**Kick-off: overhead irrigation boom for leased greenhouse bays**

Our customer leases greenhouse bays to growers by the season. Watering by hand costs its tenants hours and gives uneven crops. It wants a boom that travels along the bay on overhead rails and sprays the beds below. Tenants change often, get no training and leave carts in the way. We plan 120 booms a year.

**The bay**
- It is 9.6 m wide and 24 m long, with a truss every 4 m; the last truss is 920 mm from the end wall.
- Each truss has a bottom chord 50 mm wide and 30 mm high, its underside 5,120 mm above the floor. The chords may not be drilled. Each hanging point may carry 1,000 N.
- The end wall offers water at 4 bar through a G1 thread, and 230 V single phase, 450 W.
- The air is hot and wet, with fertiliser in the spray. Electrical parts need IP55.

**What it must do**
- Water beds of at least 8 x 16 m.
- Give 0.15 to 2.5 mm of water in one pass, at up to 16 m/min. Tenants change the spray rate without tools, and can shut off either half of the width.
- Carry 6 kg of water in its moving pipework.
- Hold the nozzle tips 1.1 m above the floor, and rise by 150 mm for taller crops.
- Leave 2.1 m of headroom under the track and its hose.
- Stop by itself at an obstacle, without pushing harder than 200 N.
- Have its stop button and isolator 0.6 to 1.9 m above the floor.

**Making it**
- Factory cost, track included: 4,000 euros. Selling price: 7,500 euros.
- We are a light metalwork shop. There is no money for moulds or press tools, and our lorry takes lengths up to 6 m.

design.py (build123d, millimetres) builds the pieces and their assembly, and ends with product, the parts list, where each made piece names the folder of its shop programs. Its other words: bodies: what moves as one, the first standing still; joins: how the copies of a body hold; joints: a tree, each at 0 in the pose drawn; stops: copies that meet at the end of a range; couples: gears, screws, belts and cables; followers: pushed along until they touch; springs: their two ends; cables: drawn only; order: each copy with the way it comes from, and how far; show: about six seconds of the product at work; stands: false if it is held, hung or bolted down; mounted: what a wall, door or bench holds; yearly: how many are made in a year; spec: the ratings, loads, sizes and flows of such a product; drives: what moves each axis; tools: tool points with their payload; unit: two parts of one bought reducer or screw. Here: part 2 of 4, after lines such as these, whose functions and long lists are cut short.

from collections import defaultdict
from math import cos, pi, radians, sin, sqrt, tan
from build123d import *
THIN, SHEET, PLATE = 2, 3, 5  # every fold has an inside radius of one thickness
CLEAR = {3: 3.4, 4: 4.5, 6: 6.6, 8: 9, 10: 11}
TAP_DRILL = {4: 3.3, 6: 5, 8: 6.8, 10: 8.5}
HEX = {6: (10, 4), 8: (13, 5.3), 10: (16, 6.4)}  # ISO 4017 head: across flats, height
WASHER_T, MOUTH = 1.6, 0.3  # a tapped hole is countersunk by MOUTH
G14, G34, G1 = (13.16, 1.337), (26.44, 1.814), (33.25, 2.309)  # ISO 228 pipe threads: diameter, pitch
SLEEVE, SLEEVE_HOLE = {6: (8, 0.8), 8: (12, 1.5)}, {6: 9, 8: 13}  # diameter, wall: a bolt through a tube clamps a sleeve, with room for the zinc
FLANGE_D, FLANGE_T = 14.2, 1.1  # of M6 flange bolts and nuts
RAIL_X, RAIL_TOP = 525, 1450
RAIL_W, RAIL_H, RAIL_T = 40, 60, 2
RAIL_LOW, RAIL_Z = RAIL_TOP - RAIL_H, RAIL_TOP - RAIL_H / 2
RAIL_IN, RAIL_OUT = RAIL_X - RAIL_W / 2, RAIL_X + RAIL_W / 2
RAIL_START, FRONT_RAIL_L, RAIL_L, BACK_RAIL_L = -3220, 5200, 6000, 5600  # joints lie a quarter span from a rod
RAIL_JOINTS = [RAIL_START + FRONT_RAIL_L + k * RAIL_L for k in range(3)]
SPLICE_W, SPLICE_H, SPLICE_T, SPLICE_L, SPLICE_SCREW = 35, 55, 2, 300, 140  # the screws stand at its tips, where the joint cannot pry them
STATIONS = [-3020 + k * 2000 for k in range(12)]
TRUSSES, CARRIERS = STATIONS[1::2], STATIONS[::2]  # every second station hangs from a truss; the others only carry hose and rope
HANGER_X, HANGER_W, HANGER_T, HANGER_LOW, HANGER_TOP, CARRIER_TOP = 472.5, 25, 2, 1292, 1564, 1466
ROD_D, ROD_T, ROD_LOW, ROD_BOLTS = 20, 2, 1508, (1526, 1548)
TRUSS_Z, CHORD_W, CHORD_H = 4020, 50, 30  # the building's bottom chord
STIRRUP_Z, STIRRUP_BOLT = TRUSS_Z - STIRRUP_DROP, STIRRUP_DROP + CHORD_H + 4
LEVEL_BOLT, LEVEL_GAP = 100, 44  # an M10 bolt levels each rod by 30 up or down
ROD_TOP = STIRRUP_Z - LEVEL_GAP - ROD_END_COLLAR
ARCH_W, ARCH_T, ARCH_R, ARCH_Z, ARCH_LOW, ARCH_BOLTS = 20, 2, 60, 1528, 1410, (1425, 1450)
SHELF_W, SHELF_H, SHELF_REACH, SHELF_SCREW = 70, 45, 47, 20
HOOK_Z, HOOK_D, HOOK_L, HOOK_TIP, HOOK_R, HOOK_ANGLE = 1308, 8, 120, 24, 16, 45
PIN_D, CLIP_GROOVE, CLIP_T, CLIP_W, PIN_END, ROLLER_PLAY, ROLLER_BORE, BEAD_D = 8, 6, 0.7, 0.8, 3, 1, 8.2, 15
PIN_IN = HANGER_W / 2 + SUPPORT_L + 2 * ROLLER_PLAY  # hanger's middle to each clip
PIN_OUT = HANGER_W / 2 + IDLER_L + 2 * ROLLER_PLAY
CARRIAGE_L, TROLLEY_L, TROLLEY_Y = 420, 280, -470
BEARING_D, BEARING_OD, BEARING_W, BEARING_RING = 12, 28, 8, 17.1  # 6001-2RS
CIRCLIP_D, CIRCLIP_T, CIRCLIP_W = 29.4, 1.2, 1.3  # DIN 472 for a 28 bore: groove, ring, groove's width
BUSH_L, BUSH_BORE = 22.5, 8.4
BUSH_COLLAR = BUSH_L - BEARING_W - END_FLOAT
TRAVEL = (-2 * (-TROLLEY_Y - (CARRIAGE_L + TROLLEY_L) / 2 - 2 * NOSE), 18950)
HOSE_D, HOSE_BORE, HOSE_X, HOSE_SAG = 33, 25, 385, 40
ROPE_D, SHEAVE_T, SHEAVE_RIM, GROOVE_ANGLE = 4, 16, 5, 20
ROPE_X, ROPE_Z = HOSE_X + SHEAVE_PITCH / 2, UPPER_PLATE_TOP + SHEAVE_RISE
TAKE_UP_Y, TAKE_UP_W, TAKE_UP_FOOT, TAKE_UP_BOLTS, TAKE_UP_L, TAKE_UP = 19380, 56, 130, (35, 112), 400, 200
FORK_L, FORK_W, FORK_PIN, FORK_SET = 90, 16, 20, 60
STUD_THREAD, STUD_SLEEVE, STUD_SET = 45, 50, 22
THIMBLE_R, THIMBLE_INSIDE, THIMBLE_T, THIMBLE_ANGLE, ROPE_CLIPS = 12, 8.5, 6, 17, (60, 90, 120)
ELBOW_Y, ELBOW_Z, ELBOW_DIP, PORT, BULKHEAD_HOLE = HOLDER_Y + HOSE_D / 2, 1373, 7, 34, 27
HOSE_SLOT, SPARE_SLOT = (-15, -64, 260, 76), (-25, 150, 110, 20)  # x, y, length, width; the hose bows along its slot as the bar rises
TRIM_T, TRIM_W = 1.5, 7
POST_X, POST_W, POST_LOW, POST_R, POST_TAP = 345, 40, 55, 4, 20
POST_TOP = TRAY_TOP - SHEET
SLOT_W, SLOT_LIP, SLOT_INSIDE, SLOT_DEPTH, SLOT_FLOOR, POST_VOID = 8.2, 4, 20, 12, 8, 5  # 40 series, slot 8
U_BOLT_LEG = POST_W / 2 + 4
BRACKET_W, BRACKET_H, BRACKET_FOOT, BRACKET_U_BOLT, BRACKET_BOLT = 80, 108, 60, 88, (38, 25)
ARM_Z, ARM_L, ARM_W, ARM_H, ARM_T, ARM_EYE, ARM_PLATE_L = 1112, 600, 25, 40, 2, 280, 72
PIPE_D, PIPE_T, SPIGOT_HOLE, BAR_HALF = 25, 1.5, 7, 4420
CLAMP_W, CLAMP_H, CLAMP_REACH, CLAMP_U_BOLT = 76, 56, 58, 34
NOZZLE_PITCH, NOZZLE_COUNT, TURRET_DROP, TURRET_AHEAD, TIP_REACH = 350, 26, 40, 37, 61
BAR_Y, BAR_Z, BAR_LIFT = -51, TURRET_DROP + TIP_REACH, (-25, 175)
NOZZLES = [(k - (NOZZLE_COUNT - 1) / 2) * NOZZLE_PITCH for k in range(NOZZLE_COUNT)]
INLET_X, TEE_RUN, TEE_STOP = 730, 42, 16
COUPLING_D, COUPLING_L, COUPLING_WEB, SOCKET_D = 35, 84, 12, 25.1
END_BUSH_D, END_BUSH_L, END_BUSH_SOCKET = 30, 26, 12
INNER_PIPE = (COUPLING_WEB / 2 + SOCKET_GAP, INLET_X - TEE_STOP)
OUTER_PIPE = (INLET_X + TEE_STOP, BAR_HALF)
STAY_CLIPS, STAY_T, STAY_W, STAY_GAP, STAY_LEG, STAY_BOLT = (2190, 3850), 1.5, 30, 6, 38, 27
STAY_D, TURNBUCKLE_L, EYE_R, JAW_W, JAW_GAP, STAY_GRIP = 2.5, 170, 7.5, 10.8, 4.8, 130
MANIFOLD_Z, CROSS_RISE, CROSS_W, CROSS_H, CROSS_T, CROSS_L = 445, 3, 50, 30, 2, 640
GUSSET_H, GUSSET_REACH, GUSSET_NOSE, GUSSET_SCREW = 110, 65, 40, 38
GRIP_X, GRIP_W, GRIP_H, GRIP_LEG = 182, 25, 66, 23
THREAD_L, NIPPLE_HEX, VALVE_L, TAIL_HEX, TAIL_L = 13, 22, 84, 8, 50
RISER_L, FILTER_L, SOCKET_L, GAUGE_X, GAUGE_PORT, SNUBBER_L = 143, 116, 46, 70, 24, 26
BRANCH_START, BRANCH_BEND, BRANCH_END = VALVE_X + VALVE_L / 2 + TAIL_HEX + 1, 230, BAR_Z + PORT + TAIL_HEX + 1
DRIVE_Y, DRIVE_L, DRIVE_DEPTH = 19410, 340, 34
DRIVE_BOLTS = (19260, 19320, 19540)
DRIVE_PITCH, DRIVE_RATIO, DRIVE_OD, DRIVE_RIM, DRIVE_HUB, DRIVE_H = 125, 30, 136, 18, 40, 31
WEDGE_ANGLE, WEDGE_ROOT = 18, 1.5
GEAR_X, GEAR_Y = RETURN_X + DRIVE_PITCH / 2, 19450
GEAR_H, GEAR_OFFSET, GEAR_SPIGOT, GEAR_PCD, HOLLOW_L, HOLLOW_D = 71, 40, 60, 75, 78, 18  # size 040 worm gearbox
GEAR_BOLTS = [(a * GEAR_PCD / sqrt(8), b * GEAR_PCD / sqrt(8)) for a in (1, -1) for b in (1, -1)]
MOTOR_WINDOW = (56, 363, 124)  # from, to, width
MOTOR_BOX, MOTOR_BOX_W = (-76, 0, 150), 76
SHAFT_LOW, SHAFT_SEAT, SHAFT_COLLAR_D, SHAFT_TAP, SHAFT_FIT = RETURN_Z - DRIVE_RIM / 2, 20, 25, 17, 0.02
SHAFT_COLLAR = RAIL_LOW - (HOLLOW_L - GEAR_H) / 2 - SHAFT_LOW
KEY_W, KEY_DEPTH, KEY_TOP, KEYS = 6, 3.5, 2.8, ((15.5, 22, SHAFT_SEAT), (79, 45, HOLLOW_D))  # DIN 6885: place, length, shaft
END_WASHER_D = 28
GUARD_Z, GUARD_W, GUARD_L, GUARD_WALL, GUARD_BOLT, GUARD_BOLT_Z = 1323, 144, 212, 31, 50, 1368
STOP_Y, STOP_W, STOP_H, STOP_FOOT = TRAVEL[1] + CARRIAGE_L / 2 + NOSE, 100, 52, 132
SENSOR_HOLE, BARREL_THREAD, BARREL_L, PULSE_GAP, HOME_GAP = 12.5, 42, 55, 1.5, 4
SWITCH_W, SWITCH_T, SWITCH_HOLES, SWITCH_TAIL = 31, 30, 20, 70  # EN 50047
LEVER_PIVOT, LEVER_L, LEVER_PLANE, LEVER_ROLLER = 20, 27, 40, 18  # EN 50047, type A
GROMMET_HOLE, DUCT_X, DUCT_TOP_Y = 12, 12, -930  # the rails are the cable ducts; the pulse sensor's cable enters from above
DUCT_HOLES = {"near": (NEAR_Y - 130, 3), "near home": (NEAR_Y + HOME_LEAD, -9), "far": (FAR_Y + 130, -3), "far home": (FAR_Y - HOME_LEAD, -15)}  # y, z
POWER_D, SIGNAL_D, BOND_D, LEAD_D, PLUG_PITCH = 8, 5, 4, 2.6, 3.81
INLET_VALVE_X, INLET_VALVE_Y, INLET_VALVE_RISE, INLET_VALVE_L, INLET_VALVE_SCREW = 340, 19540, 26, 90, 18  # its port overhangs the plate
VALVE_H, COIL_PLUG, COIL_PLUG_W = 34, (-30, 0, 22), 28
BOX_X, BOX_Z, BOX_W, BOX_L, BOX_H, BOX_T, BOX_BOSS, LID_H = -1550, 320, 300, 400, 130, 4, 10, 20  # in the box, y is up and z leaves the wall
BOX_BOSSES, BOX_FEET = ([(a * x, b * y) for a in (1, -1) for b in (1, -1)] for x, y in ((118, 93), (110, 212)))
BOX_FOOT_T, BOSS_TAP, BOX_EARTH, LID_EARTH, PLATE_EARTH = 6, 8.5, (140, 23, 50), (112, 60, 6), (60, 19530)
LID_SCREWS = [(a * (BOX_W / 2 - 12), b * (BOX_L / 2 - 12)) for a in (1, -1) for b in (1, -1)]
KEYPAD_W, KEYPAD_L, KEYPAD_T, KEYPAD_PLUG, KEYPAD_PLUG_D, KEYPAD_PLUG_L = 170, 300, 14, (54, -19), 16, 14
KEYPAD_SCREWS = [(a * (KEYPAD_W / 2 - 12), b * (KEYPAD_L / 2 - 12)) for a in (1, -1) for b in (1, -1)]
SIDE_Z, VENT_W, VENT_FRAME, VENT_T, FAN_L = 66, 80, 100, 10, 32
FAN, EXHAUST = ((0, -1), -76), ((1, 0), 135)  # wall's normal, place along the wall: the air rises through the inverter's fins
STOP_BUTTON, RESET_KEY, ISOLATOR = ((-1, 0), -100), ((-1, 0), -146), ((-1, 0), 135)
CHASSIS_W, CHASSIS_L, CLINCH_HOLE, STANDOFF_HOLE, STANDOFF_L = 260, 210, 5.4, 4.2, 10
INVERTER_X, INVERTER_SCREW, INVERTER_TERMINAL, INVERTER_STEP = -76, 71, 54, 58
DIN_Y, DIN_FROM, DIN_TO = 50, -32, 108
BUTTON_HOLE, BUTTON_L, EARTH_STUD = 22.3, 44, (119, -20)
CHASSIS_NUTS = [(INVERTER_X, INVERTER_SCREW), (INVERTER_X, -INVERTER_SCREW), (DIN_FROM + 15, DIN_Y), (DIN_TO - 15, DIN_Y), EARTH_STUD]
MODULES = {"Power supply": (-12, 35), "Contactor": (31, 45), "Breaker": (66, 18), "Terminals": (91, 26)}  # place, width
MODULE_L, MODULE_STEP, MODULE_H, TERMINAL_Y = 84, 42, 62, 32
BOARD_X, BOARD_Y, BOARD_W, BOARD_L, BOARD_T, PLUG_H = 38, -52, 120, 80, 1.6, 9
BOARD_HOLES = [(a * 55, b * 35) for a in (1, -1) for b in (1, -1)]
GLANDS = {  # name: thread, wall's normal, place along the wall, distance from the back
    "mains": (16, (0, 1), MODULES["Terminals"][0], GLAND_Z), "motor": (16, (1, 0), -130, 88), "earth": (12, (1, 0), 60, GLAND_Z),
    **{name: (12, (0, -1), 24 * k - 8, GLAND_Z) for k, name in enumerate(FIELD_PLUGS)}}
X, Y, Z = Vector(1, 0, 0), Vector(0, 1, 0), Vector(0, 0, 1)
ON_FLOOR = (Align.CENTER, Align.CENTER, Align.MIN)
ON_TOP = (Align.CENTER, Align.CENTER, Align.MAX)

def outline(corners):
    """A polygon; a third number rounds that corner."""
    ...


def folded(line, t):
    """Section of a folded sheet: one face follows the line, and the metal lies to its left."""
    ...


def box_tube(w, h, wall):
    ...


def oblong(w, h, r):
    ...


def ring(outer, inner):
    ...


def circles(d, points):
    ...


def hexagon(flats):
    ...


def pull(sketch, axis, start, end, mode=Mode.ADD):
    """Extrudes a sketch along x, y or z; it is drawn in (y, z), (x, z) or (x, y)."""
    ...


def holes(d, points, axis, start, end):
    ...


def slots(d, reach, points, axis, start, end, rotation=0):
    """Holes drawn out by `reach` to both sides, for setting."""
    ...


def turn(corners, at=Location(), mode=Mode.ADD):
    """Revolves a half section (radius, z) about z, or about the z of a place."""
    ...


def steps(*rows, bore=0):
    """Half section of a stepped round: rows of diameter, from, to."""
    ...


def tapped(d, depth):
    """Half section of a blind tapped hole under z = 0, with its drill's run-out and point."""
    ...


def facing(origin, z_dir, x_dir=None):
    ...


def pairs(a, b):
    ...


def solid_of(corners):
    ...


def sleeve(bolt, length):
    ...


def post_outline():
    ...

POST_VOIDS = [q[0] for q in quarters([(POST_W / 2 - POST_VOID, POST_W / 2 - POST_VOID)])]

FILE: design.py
def make_post():
    with BuildPart() as post:
        pull(outline(post_outline()), "z", POST_LOW - POST_TOP, 0)
        holes(TAP_DRILL[8], [(0, 0)], "z", POST_LOW - POST_TOP, 0)
        holes(POST_VOID, POST_VOIDS, "z", POST_LOW - POST_TOP, 0)
        holes(8, [(0, 0)], "z", -POST_TAP, 0)
    return post.part


def make_post_bracket():
    with BuildPart() as bracket:
        pull(folded([(0, -BRACKET_H), (0, 0), (-BRACKET_FOOT, 0)], SHEET), "y", -BRACKET_W / 2, BRACKET_W / 2)
        holes(CLEAR[8], [(-BRACKET_BOLT[0], s * BRACKET_BOLT[1]) for s in (1, -1)], "z", -SHEET, 0)
        holes(CLEAR[8], pairs(U_BOLT_LEG, -BRACKET_U_BOLT), "x", -SHEET, 0)
    return bracket.part


def make_cross_arm():
    with BuildPart() as arm:
        pull(box_tube(ARM_W, ARM_H, ARM_T), "y", -ARM_L / 2, ARM_L / 2)
        holes(CLEAR[8], pairs(U_BOLT_LEG, 0), "x", -ARM_W, ARM_W)
        holes(SLEEVE_HOLE[6], pairs(ARM_EYE, 0), "x", -ARM_W, ARM_W)
    return arm.part


def make_arm_plate():
    """Spreads the U-bolt's pull onto the arm's walls."""
    with BuildPart() as plate:
        with BuildSketch():
            RectangleRounded(ARM_PLATE_L, ARM_H, 3)
        extrude(amount=PLATE)
        holes(CLEAR[8], pairs(U_BOLT_LEG, 0), "z", 0, PLATE)
    return plate.part


def make_cross_bar():
    with BuildPart() as bar:
        pull(box_tube(CROSS_W, CROSS_H, CROSS_T), "x", -CROSS_L / 2, CROSS_L / 2)
    return bar.part


def make_gusset():
    h, back = GUSSET_H / 2, POST_W / 2
    with BuildPart() as gusset:
        pull(outline([(back, -h, 3), (back, h, 3), (-back, h), (-GUSSET_REACH, GUSSET_NOSE / 2), (-GUSSET_REACH, -GUSSET_NOSE / 2), (-back, -h)]), "z", 0, SHEET)
        holes(CLEAR[8], [(0, GUSSET_SCREW), (0, -GUSSET_SCREW)], "z", 0, SHEET)
    return gusset.part


def make_grip_plate():
    with BuildPart() as plate:
        with BuildSketch():
            RectangleRounded(GRIP_H, GRIP_W, 2)
        extrude(amount=PLATE)
        slots(CLEAR[6], GRIP_LEG, [(0, 0)], "z", 0, PLATE)
    return plate.part


def make_bar_clamp():
    with BuildPart() as clamp:
        pull(folded([(-CLAMP_REACH, 0), (0, 0), (0, CLAMP_H)], SHEET), "x", -CLAMP_W / 2, CLAMP_W / 2)
        holes(CLEAR[8], pairs(U_BOLT_LEG, CLAMP_U_BOLT), "y", -SHEET, 0)
        holes(CLEAR[6], [(0, BAR_Y + POST_W / 2 + s * (PIPE_D / 2 + 3)) for s in (1, -1)], "z", 0, SHEET)
    return clamp.part


def spigots(start, end):
    return [x - start for x in NOZZLES if start < x < end]


def spray_pipe(start, end):
    with BuildPart() as pipe:
        pull(ring(PIPE_D, PIPE_D - 2 * PIPE_T), "x", 0, end - start)
        holes(SPIGOT_HOLE, [(x, 0) for x in spigots(start, end)], "z", -PIPE_D, 0)
    return pipe.part


def make_inner_pipe():
    return spray_pipe(*INNER_PIPE)


def make_outer_pipe():
    return spray_pipe(*OUTER_PIPE)


def make_coupling():
    """Two blind sockets: each half of the bar has its own valve."""
    r, s, h, w = COUPLING_D / 2, SOCKET_D / 2, COUPLING_L / 2, COUPLING_WEB / 2
    half = [(0, w), (s, w), (s, h - 0.5), (s + 0.5, h), (r - 2.5, h), (r, h - 2.5)]
    return solid_of(half + [(a, -z) for a, z in half[::-1]])


def make_end_bush():
    s = SOCKET_D / 2
    return solid_of([(s + 0.5, 0), (END_BUSH_D / 2, 0), (END_BUSH_D / 2, END_BUSH_L), (G14[0] / 2, END_BUSH_L), (G14[0] / 2, END_BUSH_SOCKET), (s, END_BUSH_SOCKET), (s, 0.5)])


# ---------------------------------------------------------------- drive head
def make_drive_plate():
    half, (start, end, width) = DRIVE_L / 2, MOTOR_WINDOW
    world = lambda points, x=0, y=0: [(a + x, b + y - DRIVE_Y) for a, b in points]
    with BuildPart() as plate:
        pull(folded([(half, -DRIVE_DEPTH), (half, 0), (-half, 0), (-half, -DRIVE_DEPTH)], SHEET), "x", -RAIL_OUT, RAIL_OUT)
        holes(CLEAR[8], world([p for y in DRIVE_BOLTS for p in pairs(RAIL_X, y)] + [(ROPE_X, TAKE_UP_Y + y) for y in TAKE_UP_BOLTS]), "z", -SHEET, 0)
        holes(GEAR_SPIGOT + 0.4, world([(GEAR_X, GEAR_Y)]), "z", -SHEET, 0)
        holes(CLEAR[6], world(GEAR_BOLTS, GEAR_X, GEAR_Y), "z", -SHEET, 0)
        holes(CLEAR[4], world([PLATE_EARTH]), "z", -SHEET, 0)
        holes(CLEAR[6], world([(0, INLET_VALVE_SCREW), (0, -INLET_VALVE_SCREW)], INLET_VALVE_X, INLET_VALVE_Y), "z", -SHEET, 0)
        holes(CLEAR[6], [(GEAR_X + s * GUARD_BOLT, GUARD_BOLT_Z - RAIL_LOW) for s in (1, -1)], "y", half - SHEET, half)
        with BuildSketch():
            with Locations(*world([((start + end) / 2, GEAR_OFFSET)], GEAR_X, GEAR_Y)):
                RectangleRounded(end - start, width, 8)
        extrude(amount=-SHEET, mode=Mode.SUBTRACT)
    return plate.part


def make_sheave_guard():
    half, back = GUARD_W / 2, DRIVE_Y + DRIVE_L / 2 - GEAR_Y + THIN
    with BuildPart() as guard:
        pull(folded([(-half, GUARD_WALL), (-half, 0), (half, 0), (half, GUARD_WALL)], THIN), "y", back - GUARD_L, back - 2 * THIN)
        pull(folded([(back - GUARD_L, 0), (back, 0), (back, GUARD_BOLT_Z - GUARD_Z + 12)], THIN), "x", 3 * THIN - half, half - 3 * THIN)
        holes(CLEAR[6], pairs(GUARD_BOLT, GUARD_BOLT_Z - GUARD_Z), "y", back - THIN, back)
    return guard.part


SHAFT_L = SHAFT_COLLAR + HOLLOW_L - 0.5
SHAFT_OUTSIDE = [((SHAFT_SEAT - SHAFT_FIT) / 2 - 0.5, 0.5), ((SHAFT_SEAT - SHAFT_FIT) / 2, 1), ((SHAFT_SEAT - SHAFT_FIT) / 2, DRIVE_H),
                 (SHAFT_COLLAR_D / 2, DRIVE_H), (SHAFT_COLLAR_D / 2, SHAFT_COLLAR), ((HOLLOW_D - SHAFT_FIT) / 2, SHAFT_COLLAR),
                 ((HOLLOW_D - SHAFT_FIT) / 2, SHAFT_L - 0.5), ((HOLLOW_D - SHAFT_FIT) / 2 - 0.5, SHAFT_L)]


def key_shape(length):
    with BuildSketch() as sketch:
        SlotOverall(length, KEY_W, rotation=90)
    return sketch.sketch


def make_drive_shaft():
    low = SHAFT_OUTSIDE[0][1]
    with BuildPart() as shaft:
        turn([(0, low), *SHAFT_OUTSIDE, (0, SHAFT_L)])
        turn(tapped(8, SHAFT_TAP), Pos(0, 0, low) * Rot(180, 0, 0), Mode.SUBTRACT)
        turn(tapped(8, SHAFT_TAP), Pos(0, 0, SHAFT_L), Mode.SUBTRACT)
        for z, length, d in KEYS:
            pull(Pos(0, z) * key_shape(length), "x", d / 2 - KEY_DEPTH, d / 2, Mode.SUBTRACT)
    return shaft.part


def keyway(d, low, top):
    pull(outline([(0, -KEY_W / 2), (d / 2 + KEY_TOP, -KEY_W / 2), (d / 2 + KEY_TOP, KEY_W / 2), (0, KEY_W / 2)]), "z", low, top, Mode.SUBTRACT)


WEDGE_APEX = DRIVE_PITCH / 2 - ROPE_D / 2 / sin(radians(WEDGE_ANGLE))
WEDGE_FLOOR = WEDGE_APEX + WEDGE_ROOT / 2 / tan(radians(WEDGE_ANGLE))
WEDGE_MOUTH = 2 * (DRIVE_OD / 2 - WEDGE_APEX) * tan(radians(WEDGE_ANGLE))


def make_drive_sheave():
    """The rope wedges between hardened flanks and never reaches the groove's floor."""
    r, mid, bore = DRIVE_OD / 2, DRIVE_RIM / 2, SHAFT_SEAT / 2
    with BuildPart() as sheave:
        turn([(bore, 0), (r, 0), (r, mid - WEDGE_MOUTH / 2), (WEDGE_FLOOR, mid - WEDGE_ROOT / 2), (WEDGE_FLOOR, mid + WEDGE_ROOT / 2), (r, mid + WEDGE_MOUTH / 2),
              (r, DRIVE_RIM), (DRIVE_HUB / 2, DRIVE_RIM), (DRIVE_HUB / 2, DRIVE_H), (bore + 0.5, DRIVE_H), (bore, DRIVE_H - 0.5)])
        keyway(SHAFT_SEAT, 0, DRIVE_H)
    return sheave.part


def make_end_washer():
    return solid_of(steps((END_WASHER_D, 0, PLATE), bore=CLEAR[8]))


def make_end_stop():
    with BuildPart() as stop:
        pull(folded([(0, STOP_H), (0, 0), (STOP_FOOT, 0)], PLATE), "x", -STOP_W / 2, STOP_W / 2)
        holes(CLEAR[8], [(0, y - STOP_Y) for y in DRIVE_BOLTS[:2]], "z", 0, PLATE)
    return stop.part


STANDOFFS = [(BOARD_X + x, BOARD_Y + y) for x, y in BOARD_HOLES]


def make_chassis():
    with BuildPart() as chassis:
        with BuildSketch():
            RectangleRounded(CHASSIS_W, CHASSIS_L, 5)
        extrude(amount=THIN)
        for d, points in ((CLEAR[4], BOX_BOSSES), (CLINCH_HOLE, CHASSIS_NUTS), (STANDOFF_HOLE, STANDOFFS)):
            holes(d, points, "z", 0, THIN)
    return chassis.part


def make_controller_board():
    with BuildPart() as board:
        Box(BOARD_W, BOARD_L, BOARD_T, align=ON_FLOOR)
        holes(3.2, BOARD_HOLES, "z", 0, BOARD_T)
    return board.part


# ---------------------------------------------------------------- bought: fasteners and bearings
def make_bolt(d, length):
    with BuildPart() as bolt:
        pull(hexagon(HEX[d][0]), "z", 0, HEX[d][1])
        Cylinder(d / 2, length, align=ON_TOP)
    return bolt.part


def flanged(fastener):
    with BuildPart() as piece:
        add(fastener)
        pull(ring(FLANGE_D, CLEAR[6]), "z", 0, FLANGE_T)
    return piece.part


def make_screw(d, length, head, height, key=0):
    """A round-headed screw, with a hexagon socket or a cross recess."""
    with BuildPart() as screw:
        turn([(0, -length), (d / 2, -length), (d / 2, 0), (head / 2, 0), (head / 2, height, min(height * 0.7, head / 5)), (0, height)])
        if key:
            pull(hexagon(key), "z", height * 0.4, height, Mode.SUBTRACT)
        else:
            with Locations((0, 0, height)):
                for angle in (0, 90):
                    Box(head / 2, head / 10, height, rotation=(0, 0, angle), mode=Mode.SUBTRACT)
    return screw.part


def make_nut(d, flats, height, crown=0):
    with BuildPart() as nut:
        pull(hexagon(flats), "z", 0, height)
        if crown:
            Cylinder(flats * 0.45, crown, align=ON_FLOOR)
        holes(d, [(0, 0)], "z", 0, height + crown)
    return nut.part


def make_ring(outer, inner, height):
    return solid_of(steps((outer, 0, height), bore=inner))


def make_bearing_ring(outer, inner):
    with BuildPart() as race:
        turn(steps((outer, 0, BEARING_W), bore=inner))
        chamfer(race.edges().filter_by(GeomType.CIRCLE), 0.3)
    return race.part


def make_e_clip():
    with BuildPart() as clip:
        pull(ring(12, CLIP_GROOVE), "z", 0, CLIP_T)
        pull(outline([(0, -2.6), (7, -2.6), (7, 2.6), (0, 2.6)]), "z", 0, CLIP_T, Mode.SUBTRACT)
    return clip.part


def make_circlip():
    with BuildPart() as clip:
        pull(ring(CIRCLIP_D, CIRCLIP_D - 5), "z", 0, CIRCLIP_T)
        pull(circles(4.6, pairs(4.5, 10.8)), "z", 0, CIRCLIP_T)
        pull(outline([(-2, 0), (2, 0), (2, CIRCLIP_D), (-2, CIRCLIP_D)]), "z", 0, CIRCLIP_T, Mode.SUBTRACT)
        holes(2, pairs(4.5, 10.8), "z", 0, CIRCLIP_T)
    return clip.part


def make_square_u_bolt(d, inside, length):
    """The inside of the bow lies on z = 0, and the legs point up."""
    leg = (inside + d) / 2
    with BuildPart() as bolt:
        with BuildLine(Plane.XZ) as path:
            FilletPolyline((-leg, length), (-leg, -d / 2), (leg, -d / 2), (leg, length), radius=d / 2 + 3)
        sweep(Pos(0, 0, length) * circles(d, [(-leg, 0)]), path.wire())
    return bolt.part


def make_round_u_bolt(inside, length):
    leg = inside / 2 + 3
    with BuildPart() as bolt:
        with BuildLine(Plane.XZ) as path:
            Line((-leg, length), (-leg, 0))
            ThreePointArc((-leg, 0), (0, -leg), (leg, 0))
            Line((leg, 0), (leg, length))
        sweep(Pos(0, 0, length) * circles(6, [(-leg, 0)]), path.wire())
    return bolt.part


def make_eye_bolt(d, length):
    with BuildPart() as bolt:
        turn(steps((d, -length, 0), (2 * d + 2, 0, d * 0.75)))
        with Locations((0, 0, 2.2 * d)):
            Torus(1.5 * d, d * 0.4, rotation=(90, 0, 0))
    return bolt.part


def make_fork_bolt(length):
    half = FORK_W / 2
    with BuildPart() as bolt:
        Cylinder(4, length, align=ON_TOP)
        pull(outline([(-half, 0), (half, 0), (half, FORK_PIN + half, 7), (-half, FORK_PIN + half, 7)]), "y", -half, half)
        with Locations((0, 0, half)):
            Box(FORK_W, THIMBLE_T + 1, FORK_PIN, align=ON_FLOOR, mode=Mode.SUBTRACT)
        holes(CLEAR[6], [(0, FORK_PIN)], "y", -half, half)
    return bolt.part


def make_swage_stud():
    with BuildPart() as stud:
        turn(steps((8, -STUD_THREAD, 0), (7.5, 0, STUD_SLEEVE)))
        pull(hexagon(10), "z", 0, 8)
        holes(ROPE_D, [(0, 0)], "z", 10, STUD_SLEEVE)
    return stud.part


def make_thimble():
    """The bow lies round the origin, and the point along y."""
    def drop(r):
        with BuildSketch() as sketch:
            Circle(r)
            flank = Vector(r, 0).rotate(Axis.Z, THIMBLE_ANGLE)
            Polygon((-flank.X, flank.Y), (flank.X, flank.Y), (0, r / sin(radians(THIMBLE_ANGLE))), align=None)
        return sketch.sketch

    with BuildPart() as thimble:
        pull(drop(THIMBLE_R + 1), "z", -THIMBLE_T / 2, THIMBLE_T / 2)
        pull(drop(THIMBLE_R + 2), "z", -ROPE_D / 2, ROPE_D / 2, Mode.SUBTRACT)
        pull(drop(THIMBLE_R - ROPE_D / 2), "z", -ROPE_D / 2, ROPE_D / 2)
        pull(drop(THIMBLE_INSIDE), "z", -THIMBLE_T / 2, THIMBLE_T / 2, Mode.SUBTRACT)
        split(bisect_by=Plane.XZ.offset(-32))
    return thimble.part


def make_slot_nut(length, screws):
    with BuildPart() as nut:
        pull(outline([(-3.9, -0.5), (-3.9, -SLOT_LIP), (-8, -SLOT_LIP), (-8, -7), (-4.5, -10.5), (4.5, -10.5), (8, -7), (8, -SLOT_LIP), (3.9, -SLOT_LIP), (3.9, -0.5)]), "y", -length / 2, length / 2)
        holes(8, [(0, y) for y in screws], "z", -10.5, 0)
    return nut.part


def make_turnbuckle():
    """The jaw's pin lies on the origin, along y."""
    with BuildPart() as buckle:
        pull(outline([(-7, -7, 6.5), (7, -7, 6.5), (7, 17, 3), (-7, 17, 3)]), "y", -JAW_W / 2, JAW_W / 2)
        Box(14, JAW_GAP, 22, mode=Mode.SUBTRACT)
        holes(CLEAR[6], [(0, 0)], "y", -JAW_W, JAW_W)
        with Locations((0, 0, TURNBUCKLE_L / 2)):
            Box(18, 9, 90)
            Box(10, 9, 70, mode=Mode.SUBTRACT)
        for start, end in ((15, TURNBUCKLE_L / 2 - 15), (TURNBUCKLE_L / 2 + 15, TURNBUCKLE_L - EYE_R)):
            turn(steps((6, start, end)))
        with Locations((0, 0, TURNBUCKLE_L)):
            Torus(EYE_R, 2.2, rotation=(90, 0, 0))
    return buckle.part


def make_stay_clip():
    r = PIPE_D / 2
    with BuildPart() as clip:
        with BuildSketch(Plane.YZ):
            Circle(r + STAY_T)
            Rectangle(STAY_GAP + 2 * STAY_T, STAY_LEG, align=(Align.CENTER, Align.MIN))
            Circle(r, mode=Mode.SUBTRACT)
            Rectangle(STAY_GAP, STAY_LEG, align=(Align.CENTER, Align.MIN), mode=Mode.SUBTRACT)
        extrude(amount=STAY_W / 2, both=True)
        holes(CLEAR[6], [(0, STAY_BOLT)], "y", -PIPE_D, PIPE_D)
    return clip.part


def make_rope_clip():
    """The saddle bears on the live rope, which lies on z, and the bow on its tail."""
    with BuildPart() as clip:
        pull(outline([(-10, 5.5), (-10, -3), (-8, -3), (-8, -11, 7), (8, -11, 7), (8, -3), (10, -3), (10, 5.5)]), "z", -5, 5)
        pull(circles(5, pairs(5.5, 0)), "y", 0, 14)
        for x, _ in pairs(5.5, 0):
            pull(Pos(x, 0) * hexagon(8), "y", 5.5, 9.5)
        slots(ROPE_D, ROPE_D / 2, [(0, -ROPE_D / 2)], "z", -5, 5, 90)
    return clip.part


def make_wire_grip():
    with BuildPart() as grip:
        pull(outline([(-7, -4, 2), (7, -4, 2), (7, 4, 2), (-7, 4, 2)]), "z", -13, 13)
        holes(STAY_D, [(0, 0)], "z", -13, 13)
    return grip.part


def make_tube_cap(w, h, wall):
    with BuildPart() as cap:
        with BuildSketch():
            RectangleRounded(w, h, 2 * wall)
        extrude(amount=3)
        pull(box_tube(w - 2 * wall + 0.08, h - 2 * wall + 0.08, wall / 2), "z", -12, 0)
    return cap.part


def make_duct_cap():
    low, top = (f(z for _, z in DUCT_HOLES.values()) for f in (min, max))
    with BuildPart() as cap:
        add(make_tube_cap(RAIL_W, RAIL_H, RAIL_T))
        slots(SIGNAL_D + 1, (top - low) / 2, [(-DUCT_X, (low + top) / 2)], "z", 0, 3, 90)
    return cap.part


def make_edge_trim():
    length, width = HOSE_SLOT[2:]
    with BuildPart() as trim:
        for low, top, lap in ((0, TRIM_T, TRIM_W), (-SHEET, 0, 0), (-SHEET - TRIM_T, -SHEET, TRIM_W)):
            with BuildSketch(Plane.XY.offset(low)):
                SlotOverall(length + 2 * lap, width + 2 * lap)
                SlotOverall(length - 2 * TRIM_T, width - 2 * TRIM_T, mode=Mode.SUBTRACT)
            extrude(amount=top - low)
    return trim.part


def make_key(length):
    with BuildPart() as key:
        pull(key_shape(length), "x", 0, KEY_W)
    return key.part


# ---------------------------------------------------------------- bought: water
def port(at, length, outer, thread=G34, bore=20):
    """One arm of a fitting, ending in a female thread; returns its passage, to be cut when all arms stand."""
    turn(steps((outer - 3, 0, length - 7), (outer, length - 7, length)), at)
    return steps((bore, 0, length - THREAD_L - 2), (thread[0], length - THREAD_L - 2, length)), at


def passages(*arms):
    for corners, at in arms:
        turn(corners, at, Mode.SUBTRACT)


EAST, WEST, UP, DOWN = Rot(0, 90, 0), Rot(0, -90, 0), Location(), Rot(180, 0, 0)


def make_centre_tee():
    with BuildPart() as tee:
        passages(port(EAST, PORT, 36), port(WEST, PORT, 36), port(UP, PORT, 34, bore=18))
    return tee.part


def make_gauge_tee():
    with BuildPart() as tee:
        passages(port(UP, PORT, 36), port(DOWN, PORT, 36), port(WEST, GAUGE_PORT, 22, G14, 8))
    return tee.part


def make_elbow():
    with BuildPart() as elbow:
        Sphere(16.5)
        passages(port(UP, PORT, 36), port(Rot(90, 0, 0), PORT, 36))
        Sphere(10, mode=Mode.SUBTRACT)
    return elbow.part


def make_inlet_tee():
    with BuildPart() as tee:
        turn(steps((33, -TEE_RUN, 8 - TEE_RUN), (30, 8 - TEE_RUN, -TEE_STOP - 4), (35, -TEE_STOP - 4, TEE_STOP + 4), (30, TEE_STOP + 4, TEE_RUN - 8), (33, TEE_RUN - 8, TEE_RUN)), EAST)
        passages(port(UP, PORT, 34, bore=18), (steps((PIPE_D, -TEE_RUN, -TEE_STOP), (21, -TEE_STOP, TEE_STOP), (PIPE_D, TEE_STOP, TEE_RUN)), EAST))
    return tee.part


def make_nipple():
    with BuildPart() as nipple:
        turn(steps((G34[0], -THREAD_L, NIPPLE_HEX + THREAD_L)))
        pull(hexagon(30), "z", 6, NIPPLE_HEX - 6)
        holes(19, [(0, 0)], "z", -THREAD_L, NIPPLE_HEX + THREAD_L)
    return nipple.part


def make_riser():
    return solid_of(steps((G34[0], -THREAD_L, 0), (26.9, 0, RISER_L), (G34[0], RISER_L, RISER_L + THREAD_L), bore=20))


def make_socket():
    return solid_of(steps((34, 0, SOCKET_L), bore=G34[0]))


def make_hose_tail(thread, flats, length=THREAD_L):
    r = HOSE_BORE / 2
    barbs = [c for z in range(TAIL_L - 36, TAIL_L, 9) for c in ((r, z), (r + 0.5, z), (r, z + 6))]
    with BuildPart() as tail:
        turn([(0, -length), (thread[0] / 2, -length), (thread[0] / 2, 0), (r, 0), *barbs, (r, TAIL_L), (0, TAIL_L)])
        pull(hexagon(flats), "z", 0, TAIL_HEX)
        holes(19, [(0, 0)], "z", -length, TAIL_L)
    return tail.part


def make_hose_clip():
    with BuildPart() as clip:
        pull(ring(HOSE_D + 0.6, HOSE_D - 1), "z", -4.5, 4.5)
        pull(circles(8, [(HOSE_D / 2 + 4.2, 0)]), "y", -9, 9)
        pull(Pos(HOSE_D / 2 + 4.2, 0) * hexagon(7), "y", 9, 13)
    return clip.part


def make_branch_hose():
    knee = BAR_Z + PORT + TAIL_L + 1 - MANIFOLD_Z
    with BuildPart() as hose:
        with BuildLine(Plane.XZ) as path:
            Line((BRANCH_START, 0), (BRANCH_BEND, 0))
            EllipticalCenterArc((BRANCH_BEND, knee), INLET_X - BRANCH_BEND, -knee, start_angle=0, arc_size=90)
            Line((INLET_X, knee), (INLET_X, BRANCH_END - MANIFOLD_Z))
        sweep(Plane.YZ.offset(BRANCH_START) * ring(HOSE_D, HOSE_BORE), path.wire())
    return hose.part


def make_valve_body():
    with BuildPart() as body:
        arms = port(EAST, VALVE_L / 2, 38, bore=18), port(WEST, VALVE_L / 2, 38, bore=18)
        turn(steps((41, -18, 18)), EAST)
        Cylinder(12, 23, align=ON_FLOOR)
        pull(outline([(-11, -3), (-6, -3), (-6, -6), (-3, -6), (-3, -11), (-8, -8)]), "z", 23, 26)  # stop for the handle
        passages(*arms)
        turn(steps((28, -13, 13), (10, 13, 23)), mode=Mode.SUBTRACT)
    return body.part


def make_valve_handle():
    with BuildPart() as handle:
        turn(steps((27.9, -12.9, 12.9), (9.9, 12.9, 27)))
        holes(18, [(0, 0)], "x", -15, 15)
        pull(outline([(-42, -6, 3), (0, -12, 30), (42, -6, 3), (42, 6, 3), (0, 12, 30), (-42, 6, 3)]), "z", 26.5, 37)
        pull(outline([(-11, -3), (-11, 3), (-6, 3), (-6, -3)]), "z", 23.3, 27)
        pull(outline([(11, -3), (11, 3), (6, 3), (6, -3)]), "z", 23.3, 27)
        pull(circles(13, [(0, 0)]), "z", 37, 38.5)
    return handle.part


def make_filter():
    bowl, half = Pos(0, 0, 30) * Rot(0, 135, 0), FILTER_L / 2
    with BuildPart() as body:
        turn(steps((G34[0], -half - THREAD_L, -half), (36, -half, 12 - half), (38, 12 - half, half - 12), (36, half - 12, half), (G34[0], half, half + THREAD_L)))
        turn([(0, 0), (17, 0), (30, 26), (30, 102), (35, 104), (35, 146, 10), (12, 152), (12, 170), (0, 170)], bowl)
        pull(circles(14, [(0, 36), (0, -36)]), "x", -28, 0)  # blind gauge bosses
        with Locations(bowl * Pos(0, 0, 122)):
            with PolarLocations(35, 8):
                Box(5, 4, 30)
        holes(18, [(0, 0)], "z", -half - THREAD_L, half + THREAD_L)
        turn([(0, 4), (8, 4), (21, 32), (21, 140), (0, 140)], bowl, Mode.SUBTRACT)
    return body.part


def make_gauge_elbow():
    reach = GAUGE_X - GAUGE_PORT
    with BuildPart() as elbow:
        turn(steps((17, -8, reach), (G14[0], reach, reach + 10)), EAST)
        arm = port(UP, GAUGE_PORT, 22, G14, 6)
        passages(arm, (steps((7, 0, reach + 10)), EAST))
    return elbow.part


def make_snubber():
    with BuildPart() as snubber:
        pull(hexagon(19), "z", 0, SNUBBER_L)
        Cylinder(G14[0] / 2, 10, align=ON_TOP)
        turn(steps((3, -10, SNUBBER_L - 12), (G14[0], SNUBBER_L - 12, SNUBBER_L)), mode=Mode.SUBTRACT)
    return snubber.part


GAUGE_D, GAUGE_RISE = 60, 42


def make_gauge_case():
    with BuildPart() as case:
        pull(circles(GAUGE_D, [(0, GAUGE_RISE)]), "y", -16, 12)
        Box(14, 14, 14, align=ON_FLOOR)
        Cylinder(G14[0] / 2, 10, align=ON_TOP)
        holes(GAUGE_D - 6, [(0, GAUGE_RISE)], "y", -16, -12)
    return case.part


def make_gauge_dial():
    with BuildPart() as dial:
        Cylinder(GAUGE_D / 2 - 3, 2, align=ON_FLOOR)
        with Locations((0, 0, 2)):
            with PolarLocations(22, 11, -45, 270, endpoint=True):
                Box(6, 1, 1, mode=Mode.SUBTRACT)
        pull(outline([(-20, 0), (6, -2), (6, 2)]), "z", 2, 3)
    return dial.part

def make_flush_plug():
    with BuildPart() as plug:
        pull(hexagon(17), "z", 0, 6)
        Cylinder(G14[0] / 2, 10, align=ON_TOP)
    return plug.part


TURRET_SEAT = Pos(0, -TURRET_AHEAD, -TURRET_DROP) * Rot(90, 0, 0)


def make_nozzle_body():
    """Saddle with spigot, diaphragm check valve and the turret's trunnion; the pipe's axis is x."""
    with BuildPart() as body:
        pull(outline([(-22, -0.5), (-22, -8), (-11, -20), (11, -20), (18, -9), (31, -7), (31, -0.5)]), "x", -11, 11)
        turn(steps((20, -TURRET_DROP, -10)))
        turn(steps((28, -TURRET_AHEAD - 12, -16), (18, -16, 9)), TURRET_SEAT)
        turn(steps((24, 0, 36), (33, 36, 56), (20, 56, 60)), Pos(0, 0, -TURRET_DROP) * WEST)
        holes(PIPE_D, [(0, 0)], "x", -11, 11)
        turn(steps((SPIGOT_HOLE - 0.2, -14, -8)))
        holes(4.5, [(0, 0)], "z", -TURRET_DROP, 0)
        holes(6, [(0, -TURRET_DROP)], "y", -TURRET_AHEAD - 4, 4)
        holes(5, [(0, -TURRET_AHEAD)], "z", -TURRET_DROP - 10, -TURRET_DROP)
    return body.part


def make_nozzle_strap():
    with BuildPart() as strap:
        pull(outline([(-22, -0.5), (-22, 7), (-12, 20, 6), (8, 24), (31, 24), (31, 16), (22, 14), (18, -0.5)]), "x", -11, 11)
        holes(PIPE_D, [(0, 0)], "x", -11, 11)
        pull(circles(5, [(0, 25)]), "z", -0.5, 24)
        pull(circles(9.5, [(0, 25)]), "z", 24, 27)
    return strap.part


TIP_ARMS = [Rot(0, 0, angle) * Rot(90, 0, 0) for angle in (0, 120, 240)]  # red, blue, green
BAYONET, BAYONET_Z = (22, 6, 3), 42


def make_nozzle_turret():
    with BuildPart() as turret:
        turn([(0, -15.9), (22, -15.9), (22, 14, 5), (0, 14)])
        for arm in TIP_ARMS:
            turn(steps((17, 12, 46)), arm)
            with Locations(arm * Pos(0, 0, BAYONET_Z)):
                Box(*BAYONET)
            turn(steps((5, 0, 46)), arm, Mode.SUBTRACT)
        holes(18.1, [(0, 0)], "z", -16, 9.1)
    return turret.part


def make_tip():
    """A bayonet cap with its flat-fan tip."""
    with BuildPart() as cap:
        turn([(8.5, 37), (13, 37), (13, 52), (9, 57), (5, 57), (4, TIP_REACH), (1, TIP_REACH), (1, 55), (2.5, 52), (2.5, 46), (8.5, 46)])
        with Locations((0, 0, TIP_REACH)):
            Box(10, 1.2, 4, mode=Mode.SUBTRACT)
        with Locations((0, 0, BAYONET_Z)):
            Box(*BAYONET, mode=Mode.SUBTRACT)
    return cap.part


def make_inlet_valve():
    with BuildPart() as valve:
        arms = [port(Rot(s * 90, 0, 0), INLET_VALVE_L / 2, 44, G1, 22) for s in (1, -1)]
        with Locations((0, 0, -INLET_VALVE_RISE)):
            Box(30, 52, 20, align=ON_FLOOR)
        Box(54, 54, VALVE_H, align=ON_FLOOR)
        passages(*arms)
        holes(6, [(0, INLET_VALVE_SCREW), (0, -INLET_VALVE_SCREW)], "z", -INLET_VALVE_RISE, 11 - INLET_VALVE_RISE)
    return valve.part


def make_valve_coil():
    with BuildPart() as coil:
        turn(steps((38, 0, 42), (14, 42, 48)))
        with Locations(COIL_PLUG):
            Box(*[COIL_PLUG_W] * 3)
    return coil.part


# ---------------------------------------------------------------- bought: drive and electrics
WORM_SEAT = Pos(0, GEAR_OFFSET, GEAR_H / 2) * EAST
MOTOR_GLAND = Pos(MOTOR_BOX) * facing((0, MOTOR_BOX_W / 2, 0), Y, X)


def make_gear_case():
    with BuildPart() as case:
        pull(outline([(-50, -50, 12), (50, -50, 12), (50, 71, 12), (-50, 71, 12)]), "z", 0, GEAR_H)
        with Locations(*[(0, -50, z) for z in range(12, 60, 12)]):
            Box(76, 6, 5, mode=Mode.SUBTRACT)
        turn(steps((GEAR_SPIGOT, -2.5, GEAR_H + 2.5)))
        turn(steps((58, 45, 60), (105, 60, 70)), WORM_SEAT)
        turn(steps((30.1, -3, 20), (70, 20, GEAR_H - 20), (30.1, GEAR_H - 20, GEAR_H + 3)), mode=Mode.SUBTRACT)
        turn(steps((15.1, -42, -26), (30, -26, 26), (15.1, 26, 70)), WORM_SEAT, Mode.SUBTRACT)
        holes(6, GEAR_BOLTS, "z", 0, 12)
    return case.part


def make_worm_wheel():
    low = (GEAR_H - HOLLOW_L) / 2
    with BuildPart() as wheel:
        turn(steps((30, low, 20.1), (55, 20.1, GEAR_H - 20.1), (30, GEAR_H - 20.1, low + HOLLOW_L), bore=HOLLOW_D))
        chamfer(wheel.edges().filter_by(GeomType.CIRCLE).group_by(SortBy.RADIUS)[0], 0.5)
        keyway(HOLLOW_D, low, low + HOLLOW_L)
    return wheel.part


def make_motor():
    """IEC frame 71, flange B14; its axis is z, the terminal box stands toward -x, and the brake lies under the fan cowl."""
    with BuildPart() as motor:
        turn([(0, 70), (52.5, 70), (52.5, 80), (58, 88), (58, 245), (66, 245), (66, 350, 14), (0, 350)])
        with Locations((0, 0, 166)):
            with PolarLocations(61, 20):
                Box(10, 3, 150)
        with Locations(MOTOR_BOX):
            Box(48, MOTOR_BOX_W, MOTOR_BOX_W)
        turn(steps((16, -10, 0)), MOTOR_GLAND, Mode.SUBTRACT)
        turn(steps((15.1, 70, 104.9), (64, 104.9, 215.1), (15.1, 215.1, 303), (116, 303, 343)), mode=Mode.SUBTRACT)
        with Locations((0, 0, 347)):
            with PolarLocations(32, 12):
                Box(30, 6, 12, mode=Mode.SUBTRACT)
    return motor.part


def make_rotor():
    return solid_of(steps((15, -40, -22), (24, -22, 22), (15, 22, 105), (63, 105, 215), (15, 215, 313), (100, 313, 329)))


def make_sensor():
    """An M12 x 1 barrel; its face lies on z = 0."""
    return solid_of(steps((10, -BARREL_L, -BARREL_THREAD), (12, -BARREL_THREAD, 0)))


def make_limit_switch():
    """It lies on z = 0, with its head along y and its gland behind."""
    half = SWITCH_W / 2
    with BuildPart() as body:
        pull(outline([(-half, -48, 3), (half, -48, 3), (half, 7, 3), (-half, 7, 3)]), "z", 0, SWITCH_T)
        pull(outline([(-11, 7), (11, 7), (11, LEVER_PIVOT + 10, 3), (-11, LEVER_PIVOT + 10, 3)]), "z", 3, SWITCH_T)
        pull(circles(19, [(0, SWITCH_T / 2)]), "y", -SWITCH_TAIL, -48)
        holes(4.3, pairs(SWITCH_HOLES / 2, 0), "z", 0, SWITCH_T)
        turn(steps((9.1, 12, 16.1), (6.1, 16.1, SWITCH_T)), Pos(0, LEVER_PIVOT), Mode.SUBTRACT)
    return body.part


def make_switch_lever():
    with BuildPart() as lever:
        turn(steps((9, 12.1, 16), (6, 16, SWITCH_T + 0.1), (12, SWITCH_T + 0.1, LEVER_PLANE + 6)))
        pull(outline([(-4, 0), (4, 0), (4, LEVER_L + 4, 3), (-4, LEVER_L + 4, 3)]), "z", LEVER_PLANE + 3, LEVER_PLANE + 6)
        pull(circles(LEVER_ROLLER, [(0, LEVER_L)]), "z", LEVER_PLANE - 3, LEVER_PLANE + 3)
    return lever.part


def make_grommet():
    """It is pushed in from outside, so its inner lip is a cone."""
    r = GROMMET_HOLE / 2
    return solid_of([(3, -RAIL_T - 2), (r - 1, -RAIL_T - 2), (r + 0.6, -RAIL_T), (r, -RAIL_T), (r, 0), (r + 2, 0), (r + 2, 2), (3, 2)])


def wall_seat(normal, along, z=SIDE_Z):
    a, b = normal
    return facing((a * BOX_W / 2 + abs(b) * along, b * BOX_L / 2 + abs(a) * along, z), (a, b, 0), Z)


def make_enclosure():
    with BuildPart() as box:
        with BuildSketch():
            RectangleRounded(BOX_W, BOX_L, 10)
        extrude(amount=BOX_H)
        with BuildSketch(Plane.XY.offset(BOX_T)):
            RectangleRounded(BOX_W - 2 * BOX_T, BOX_L - 2 * BOX_T, 6)
        extrude(amount=BOX_H, mode=Mode.SUBTRACT)
        pull(circles(18, LID_SCREWS), "z", 0, BOX_H)
        holes(4, LID_SCREWS, "z", BOX_H - 14, BOX_H)
        for points, top in ((BOX_BOSSES, BOX_BOSS), ([BOX_EARTH[:2]], BOX_EARTH[2])):
            pull(circles(14, points), "z", 0, top)
            holes(4, points, "z", top - BOSS_TAP, top)
        with Locations(*BOX_FEET):
            Box(26, 30, BOX_FOOT_T, align=ON_FLOOR)
        holes(CLEAR[6], BOX_FEET, "z", 0, BOX_FOOT_T)
        for d, *place in [*GLANDS.values(), *[(BUTTON_HOLE, *place) for place in (STOP_BUTTON, RESET_KEY, ISOLATOR)]]:
            turn(steps((d, -BOX_T, 0)), wall_seat(*place), Mode.SUBTRACT)
        with Locations(wall_seat(*FAN), wall_seat(*EXHAUST)):
            Box(VENT_W, VENT_W, BOX_T, align=ON_TOP, mode=Mode.SUBTRACT)
    return box.part


def make_lid():
    with BuildPart() as lid:
        with BuildSketch():
            RectangleRounded(BOX_W, BOX_L, 10)
        extrude(amount=LID_H)
        with BuildSketch():
            RectangleRounded(BOX_W - 2 * BOX_T, BOX_L - 2 * BOX_T, 6)
        extrude(amount=LID_H - BOX_T, mode=Mode.SUBTRACT)
        pull(circles(18, LID_SCREWS), "z", 0, LID_H)
        holes(CLEAR[4], LID_SCREWS, "z", 0, LID_H)
        pull(circles(14, [LID_EARTH[:2]]), "z", LID_EARTH[2], LID_H)
        holes(4, [LID_EARTH[:2]], "z", LID_EARTH[2], LID_EARTH[2] + BOSS_TAP)
        holes(CLEAR[4], KEYPAD_SCREWS, "z", 0, LID_H)
        holes(KEYPAD_PLUG_D + 1, [KEYPAD_PLUG], "z", 0, LID_H)
    return lid.part


def make_keypad():
    with BuildPart() as keypad:
        pull(oblong(KEYPAD_W, KEYPAD_L, 8), "z", 0, KEYPAD_T)
        pull(Pos(0, 80) * oblong(120, 70, 3), "z", KEYPAD_T - 1, KEYPAD_T, Mode.SUBTRACT)  # display
        with BuildSketch(Plane.XY.offset(KEYPAD_T)):
            with Locations((0, -50)):
                with GridLocations(32, 36, 4, 4):
                    RectangleRounded(24, 24, 3)
        extrude(amount=1)
        pull(circles(KEYPAD_PLUG_D, [KEYPAD_PLUG]), "z", -KEYPAD_PLUG_L, 0)
        holes(4, KEYPAD_SCREWS, "z", 0, BOSS_TAP)
    return keypad.part


def make_vent(depth):
    """A louvred filter that clips into a square hole in the wall; the deep one holds the fan."""
    with BuildPart() as vent:
        pull(oblong(VENT_FRAME, VENT_FRAME, 5), "z", 0, VENT_T)
        Box(VENT_W - 0.4, VENT_W - 0.4, depth, align=ON_TOP)
        with Locations((0, 0, -BOX_T)):
            Box(VENT_W + 1, 12, 2, align=ON_TOP)  # catches
        Box(VENT_W - 4, VENT_W - 4, depth, align=ON_TOP, mode=Mode.SUBTRACT)
        with GridLocations(0, 10, 1, 7):
            Box(VENT_W - 8, 6, VENT_T, align=ON_FLOOR, mode=Mode.SUBTRACT)
        if depth == FAN_L:
            Cylinder(16, depth, align=ON_TOP)
            with Locations((0, 0, -depth)):
                Box(VENT_W - 2, 6, 3, align=ON_FLOOR)
    return vent.part


def make_gland(d, body, height, bore):
    with BuildPart() as gland:
        turn(steps((d, -8, 0), (d - 0.8, 0, 5.5), (body, 5.5, height - 6), (d, height - 6, height)))
        pull(hexagon(d + 3), "z", 0, 3.5)
        holes(bore, [(0, 0)], "z", -8, height)
    return gland.part


BUTTON_STEM = [(0, -BUTTON_L), (10, -BUTTON_L), (10, -14), (11, -14), (11, 0)]  # IEC 60947-5-1, for a 22.3 hole


def make_stop_button():
    return solid_of([*BUTTON_STEM, (15, 0), (15, 8), (9, 8), (9, 16), (20, 16), (20, 28, 8), (0, 30)])


def make_reset_key():
    with BuildPart() as switch:
        turn([*BUTTON_STEM, (15, 0), (15, 12, 2), (0, 12)])
        pull(outline([(-4, 12), (4, 12), (11, 24, 4), (11, 38, 6), (-11, 38, 6), (-11, 24, 4)]), "x", -1.2, 1.2)
    return switch.part


def make_isolator():
    """Its grip has an eye for a padlock."""
    with BuildPart() as switch:
        turn([*BUTTON_STEM, (32, 0), (32, 8), (26, 8), (26, 20, 3), (0, 20)])
        pull(oblong(12, 52, 4), "z", 20, 36)
        holes(8, [(14, 28)], "x", -6, 6)
    return switch.part


def make_earth_lug():
    with BuildPart() as lug:
        pull(outline([(-4, 4, 3.9), (-4, -15), (4, -15), (4, 4, 3.9)]), "z", 0, 1)
        pull(circles(4.5, [(0, -12)]), "z", 0, 3)
        holes(CLEAR[4], [(0, 0)], "z", 0, 1)
    return lug.part


def make_inverter():
    with BuildPart() as inverter:
        pull(outline([(-78, 0), (78, 0), (78, 3), (64, 3), (64, INVERTER_STEP), (42, INVERTER_STEP), (42, 108), (-42, 108), (-42, INVERTER_STEP), (-64, INVERTER_STEP), (-64, 3), (-78, 3)]), "x", -34, 34)
        with Locations(*[(x, 0, 22) for x in range(-24, 25, 8)]):
            Box(5, 130, 28, mode=Mode.SUBTRACT)
        holes(CLEAR[4], [(0, INVERTER_SCREW), (0, -INVERTER_SCREW)], "z", 0, 3)
    return inverter.part


def make_din_rail():
    """EN 60715, 35 x 7.5."""
    half = [(13.5, 0), (13.5, 6.5), (17.5, 6.5), (17.5, 7.5), (12.5, 7.5), (12.5, 1)]
    with BuildPart() as rail:
        pull(outline(half + [(-a, z) for a, z in half[::-1]]), "x", DIN_FROM, DIN_TO)
        holes(CLEAR[4], [(x, 0) for x, _ in CHASSIS_NUTS[2:4]], "z", 0, 1)
    return rail.part


def make_module(name):
    """Switchgear that clips on the rail, with a terminal step at each end."""
    half = [(17.5, 7.5), (17.5, 6.5), (16.7, 6.5), (16.7, 3), (MODULE_L / 2, 3), (MODULE_L / 2, MODULE_STEP), (22, MODULE_STEP), (22, MODULE_H)]
    with BuildPart() as module:
        pull(outline(half + [(-a, z) for a, z in half[::-1]]), "x", -MODULES[name][1] / 2, MODULES[name][1] / 2)
    return module.part


# ---------------------------------------------------------------- where each copy stands, and the order of assembly
# Screws in tapped metal get medium threadlocker, and pipe threads PTFE tape.
places, bodies = defaultdict(list), defaultdict(list, track=[])
joints, joins, couples, followers = [], [], [], []
SIDES = (Location(), Rot(0, 0, 180))  # right, left


def point(at, local=(0, 0, 0)):
    return [round(v, 3) for v in (at * Pos(local)).position]


def heading(at, way=Z):
    return [round(v, 4) + 0 for v in (at * Pos(way)).position - at.position]


def hinge(name, on, at, **more):
    """Adds a body that turns about the z of a place, and returns its name."""
    joints.append({"name": name, "type": "hinge", "on": on, "moves": name, "at": point(at), "axis": heading(at), **more})
    return name


def copy_of(piece, at, body):
    places[piece].append(at)
    bodies[body].append(name := f"{piece}-{len(places[piece])}")
    return name


class Job:
    """A list of assembly steps, for the whole boom or for a group that is built aside."""

    def __init__(self, name, body="track"):
        self.name, self.body, self.steps = name, body, []

    def put(self, piece, spots, way=Z, travel=60, body=None, **more):
        """Puts a copy at each spot; it comes from `way`, given in the piece's own axes."""
        names, batches = [], defaultdict(list)
        for at in spots:
            names.append(copy_of(piece, at, body or self.body))
            batches[tuple(heading(at, way))].append(names[-1])
        self.steps += [{"put": batch, "from": list(side), "travel": travel, **more} for side, batch in batches.items()]
        return names

    def together(self, parts, side, travel=60):
        """Puts the parts of one bought unit in one step: rows of piece, spot, body."""
        names = [copy_of(*part) for part in parts]
        self.steps.append({"put": names, "from": list(side), "travel": travel})
        return names

    def take(self, groups, side, travel):
        self.steps += [{"group": g.name, "steps": g.steps} for g in groups]
        self.steps.append({"put": ["@" + g.name for g in groups], "from": list(side), "travel": travel})

    def nuts(self, d, spots):
        return self.put(f"Lock nut M{d}", spots, travel=20)

    def bolts(self, d, length, spots, grip=None):
        """Hexagon bolts; with a grip, each gets a lock nut."""
        names = self.put(f"Bolt M{d}x{length}", spots, travel=length + 2)
        if grip:
            self.nuts(d, [at * Pos(0, 0, -grip) * DOWN for at in spots])
        return names

    def sleeved_bolts(self, sleeve, length, spots, grip):
        self.put(sleeve, spots, travel=grip + 2)
        self.put(f"Flange bolt M6x{length}", spots, travel=length + 2)
        self.flange_nuts([at * Pos(0, 0, -grip) * DOWN for at in spots])

    def flange_nuts(self, spots):
        return self.put("Flange nut M6", spots, travel=20)

    def bearing(self, at, turning):
        return self.together([("Bearing inner", at, self.body), ("Bearing outer", at, turning)], heading(at), 40)

    def wheel(self, piece, length, bearings, middle, turning, carries=()):
        """A wheel, sheave or spool is built aside: its bearings are pressed down to the lip, and a circlip keeps them."""
        group, low = Job(turning, self.body), -bearings * BEARING_W / 2
        base = middle * DOWN * Pos(0, 0, -length / 2)
        wheel, = group.put(piece, [base], body=turning)
        for part, spots in carries:
            group.put(part, [base * at for at in spots], travel=20, body=turning)
        for k in range(bearings):
            joins.append([group.bearing(middle * Pos(0, 0, low + k * BEARING_W), turning)[1], wheel, "press"])
        joins.append([*group.put("Circlip", [middle * Pos(0, 0, -low)], travel=20, body=turning), wheel, "snap"])
        self.take([group], heading(middle), 50)
        return wheel

    def u_bolt_nuts(self, d, spots, leg, grip):
        return self.nuts(d, [at * Pos(s * leg, 0, grip) for at in spots for s in (1, -1)])


site = Job("site")

# Rods: a stirrup hangs on each truss; its bolt is turned until the rail lies level, and then locked by the nut
at_trusses = lambda z: [Pos(s * HANGER_X, y, z) for y in TRUSSES for s in (1, -1)]
stirrups = site.put("Truss stirrup", at_trusses(STIRRUP_Z), -Z)
site.bolts(10, LEVEL_BOLT, at_trusses(STIRRUP_Z + SHEET))
site.put("Nut M10", [at * DOWN for at in at_trusses(STIRRUP_Z)], travel=LEVEL_BOLT)
site.bolts(8, 70, [at * facing((0, -CHORD_W / 2 - SHEET, STIRRUP_BOLT), -Y, X) for at in at_trusses(STIRRUP_Z)], CHORD_W + 2 * SHEET)
rods = []
for n, at in enumerate(at_trusses(ROD_LOW), 1):
    rods.append(job := Job(f"rod {n}"))
    rod, = job.put("Hanger rod", [at])
    joins.append([*job.put("Rod end", [at * Pos(0, 0, ROD_TOP - ROD_LOW)]), rod, "weld"])  # MAG, then galvanised
site.take(rods, -Z, LEVEL_BOLT)

# Hangers: shelf and hook or pin are MAG-welded to the bar, then plated
hangers = defaultdict(list)
for n, y in enumerate(STATIONS, 1):
    for side, hand in zip(SIDES, ("right", "left")):
        job, base = Job(f"{hand} hanger {n}"), Pos(0, y, 0) * side * Pos(HANGER_X, 0, 0)
        bar, = job.put("Hanger bar" if y in TRUSSES else "Carrier bar", [base * Pos(0, 0, HANGER_LOW)])
        joins.append([*job.put("Shelf", [base * Pos(HANGER_W / 2, 0, RAIL_LOW)], X), bar, "weld"])
        if hand == "right":
            joins.append([*job.put("Hose hook", [base * Pos(HANGER_W / 2 + 2, 0, HOOK_Z) * SIDES[1]], X), bar, "weld"])
        else:
            pin = base * Pos(0, 0, HOOK_Z) * WEST
            joins.append([*job.put("Roller pin", [pin]), bar, "weld"])
            for piece, at, reach in (("Support roller", pin, PIN_IN), ("Rope roller", pin * DOWN, PIN_OUT)):
                job.put(piece, [at * Pos(0, 0, HANGER_W / 2 + ROLLER_PLAY)], travel=reach, body=hinge(f"{piece.lower()} {n}", "track", at * Pos(0, 0, reach / 2 + 6)))
                job.put("E-clip", [at * Pos(0, 0, reach)], -X, 15)
        hangers[y].append(job)
site.take([job for y in TRUSSES for job in hangers[y]], -Z, 80)
site.sleeved_bolts("Short sleeve", 35, [at * facing((0, HANGER_W / 2, 0), Y, Z) for z in ROD_BOLTS for at in at_trusses(z)], HANGER_W)

# Rails
both_rails = lambda y, z=RAIL_Z: [Pos(s * RAIL_X, y, z) for s in (1, -1)]
site.put("Front rail", both_rails(RAIL_START))
for y in RAIL_JOINTS:
    site.put("Splice", both_rails(y, RAIL_LOW + RAIL_T + SPLICE_H / 2), Y, SPLICE_L)
    site.put("Rail" if y < RAIL_JOINTS[-1] else "Back rail", both_rails(y), Y, SPLICE_L)
site.put("Tapping screw", [at * DOWN for y in RAIL_JOINTS for k in (1, -1) for at in both_rails(y + k * SPLICE_SCREW, RAIL_LOW)], travel=20)
site.take([job for y in CARRIERS for job in hangers[y]], -Z, 80)
site.put("Tapping screw", [at * DOWN for y in STATIONS for k in (1, -1) for at in both_rails(y + k * SHELF_SCREW, RAIL_LOW - PLATE)], travel=20)
site.put("Arch", [Pos(0, y + (HANGER_W + ARCH_W) / 2, ARCH_LOW) for y in STATIONS], Y)
site.sleeved_bolts("Long sleeve", 55, [facing((s * HANGER_X, y - HANGER_W / 2, z), -Y) for y in STATIONS for s in (1, -1) for z in ARCH_BOLTS], HANGER_W + ARCH_W)

joints += [
    {"name": "travel", "type": "slide", "on": "track", "moves": "carriage", "at": [0, 0, RAIL_TOP], "axis": [0, 1, 0], "range": list(TRAVEL)},
    {"name": "trolley", "type": "slide", "on": "track", "moves": "trolley", "at": [0, TROLLEY_Y, RAIL_TOP], "axis": [0, 1, 0], "range": [v / 2 for v in TRAVEL]}]


def bush_and_bearing(job, seat, name, grip=None, sheave=None, low_head=False, bolt=40, carries=()):
    """A bearing on a bush that a bolt clamps to the face at `seat`, bare or inside a sheave."""
    job.put("Bearing bush", [seat], travel=30)
    middle, end = seat * Pos(0, 0, BUSH_COLLAR + BEARING_W / 2), seat * Pos(0, 0, BUSH_L)
    turning = hinge(name, job.body, middle)
    if sheave:
        job.wheel(sheave, SHEAVE_T, 1, middle, turning, carries)
    else:
        job.bearing(seat * Pos(0, 0, BUSH_COLLAR), turning)
    if low_head:
        job.put("Button screw M8x40", [end], travel=45)
    else:
        job.put("Washer M8", [end], travel=15)
        job.bolts(8, bolt, [end * Pos(0, 0, WASHER_T)])
    if grip:
        job.nuts(8, [seat * Pos(0, 0, -grip) * DOWN])
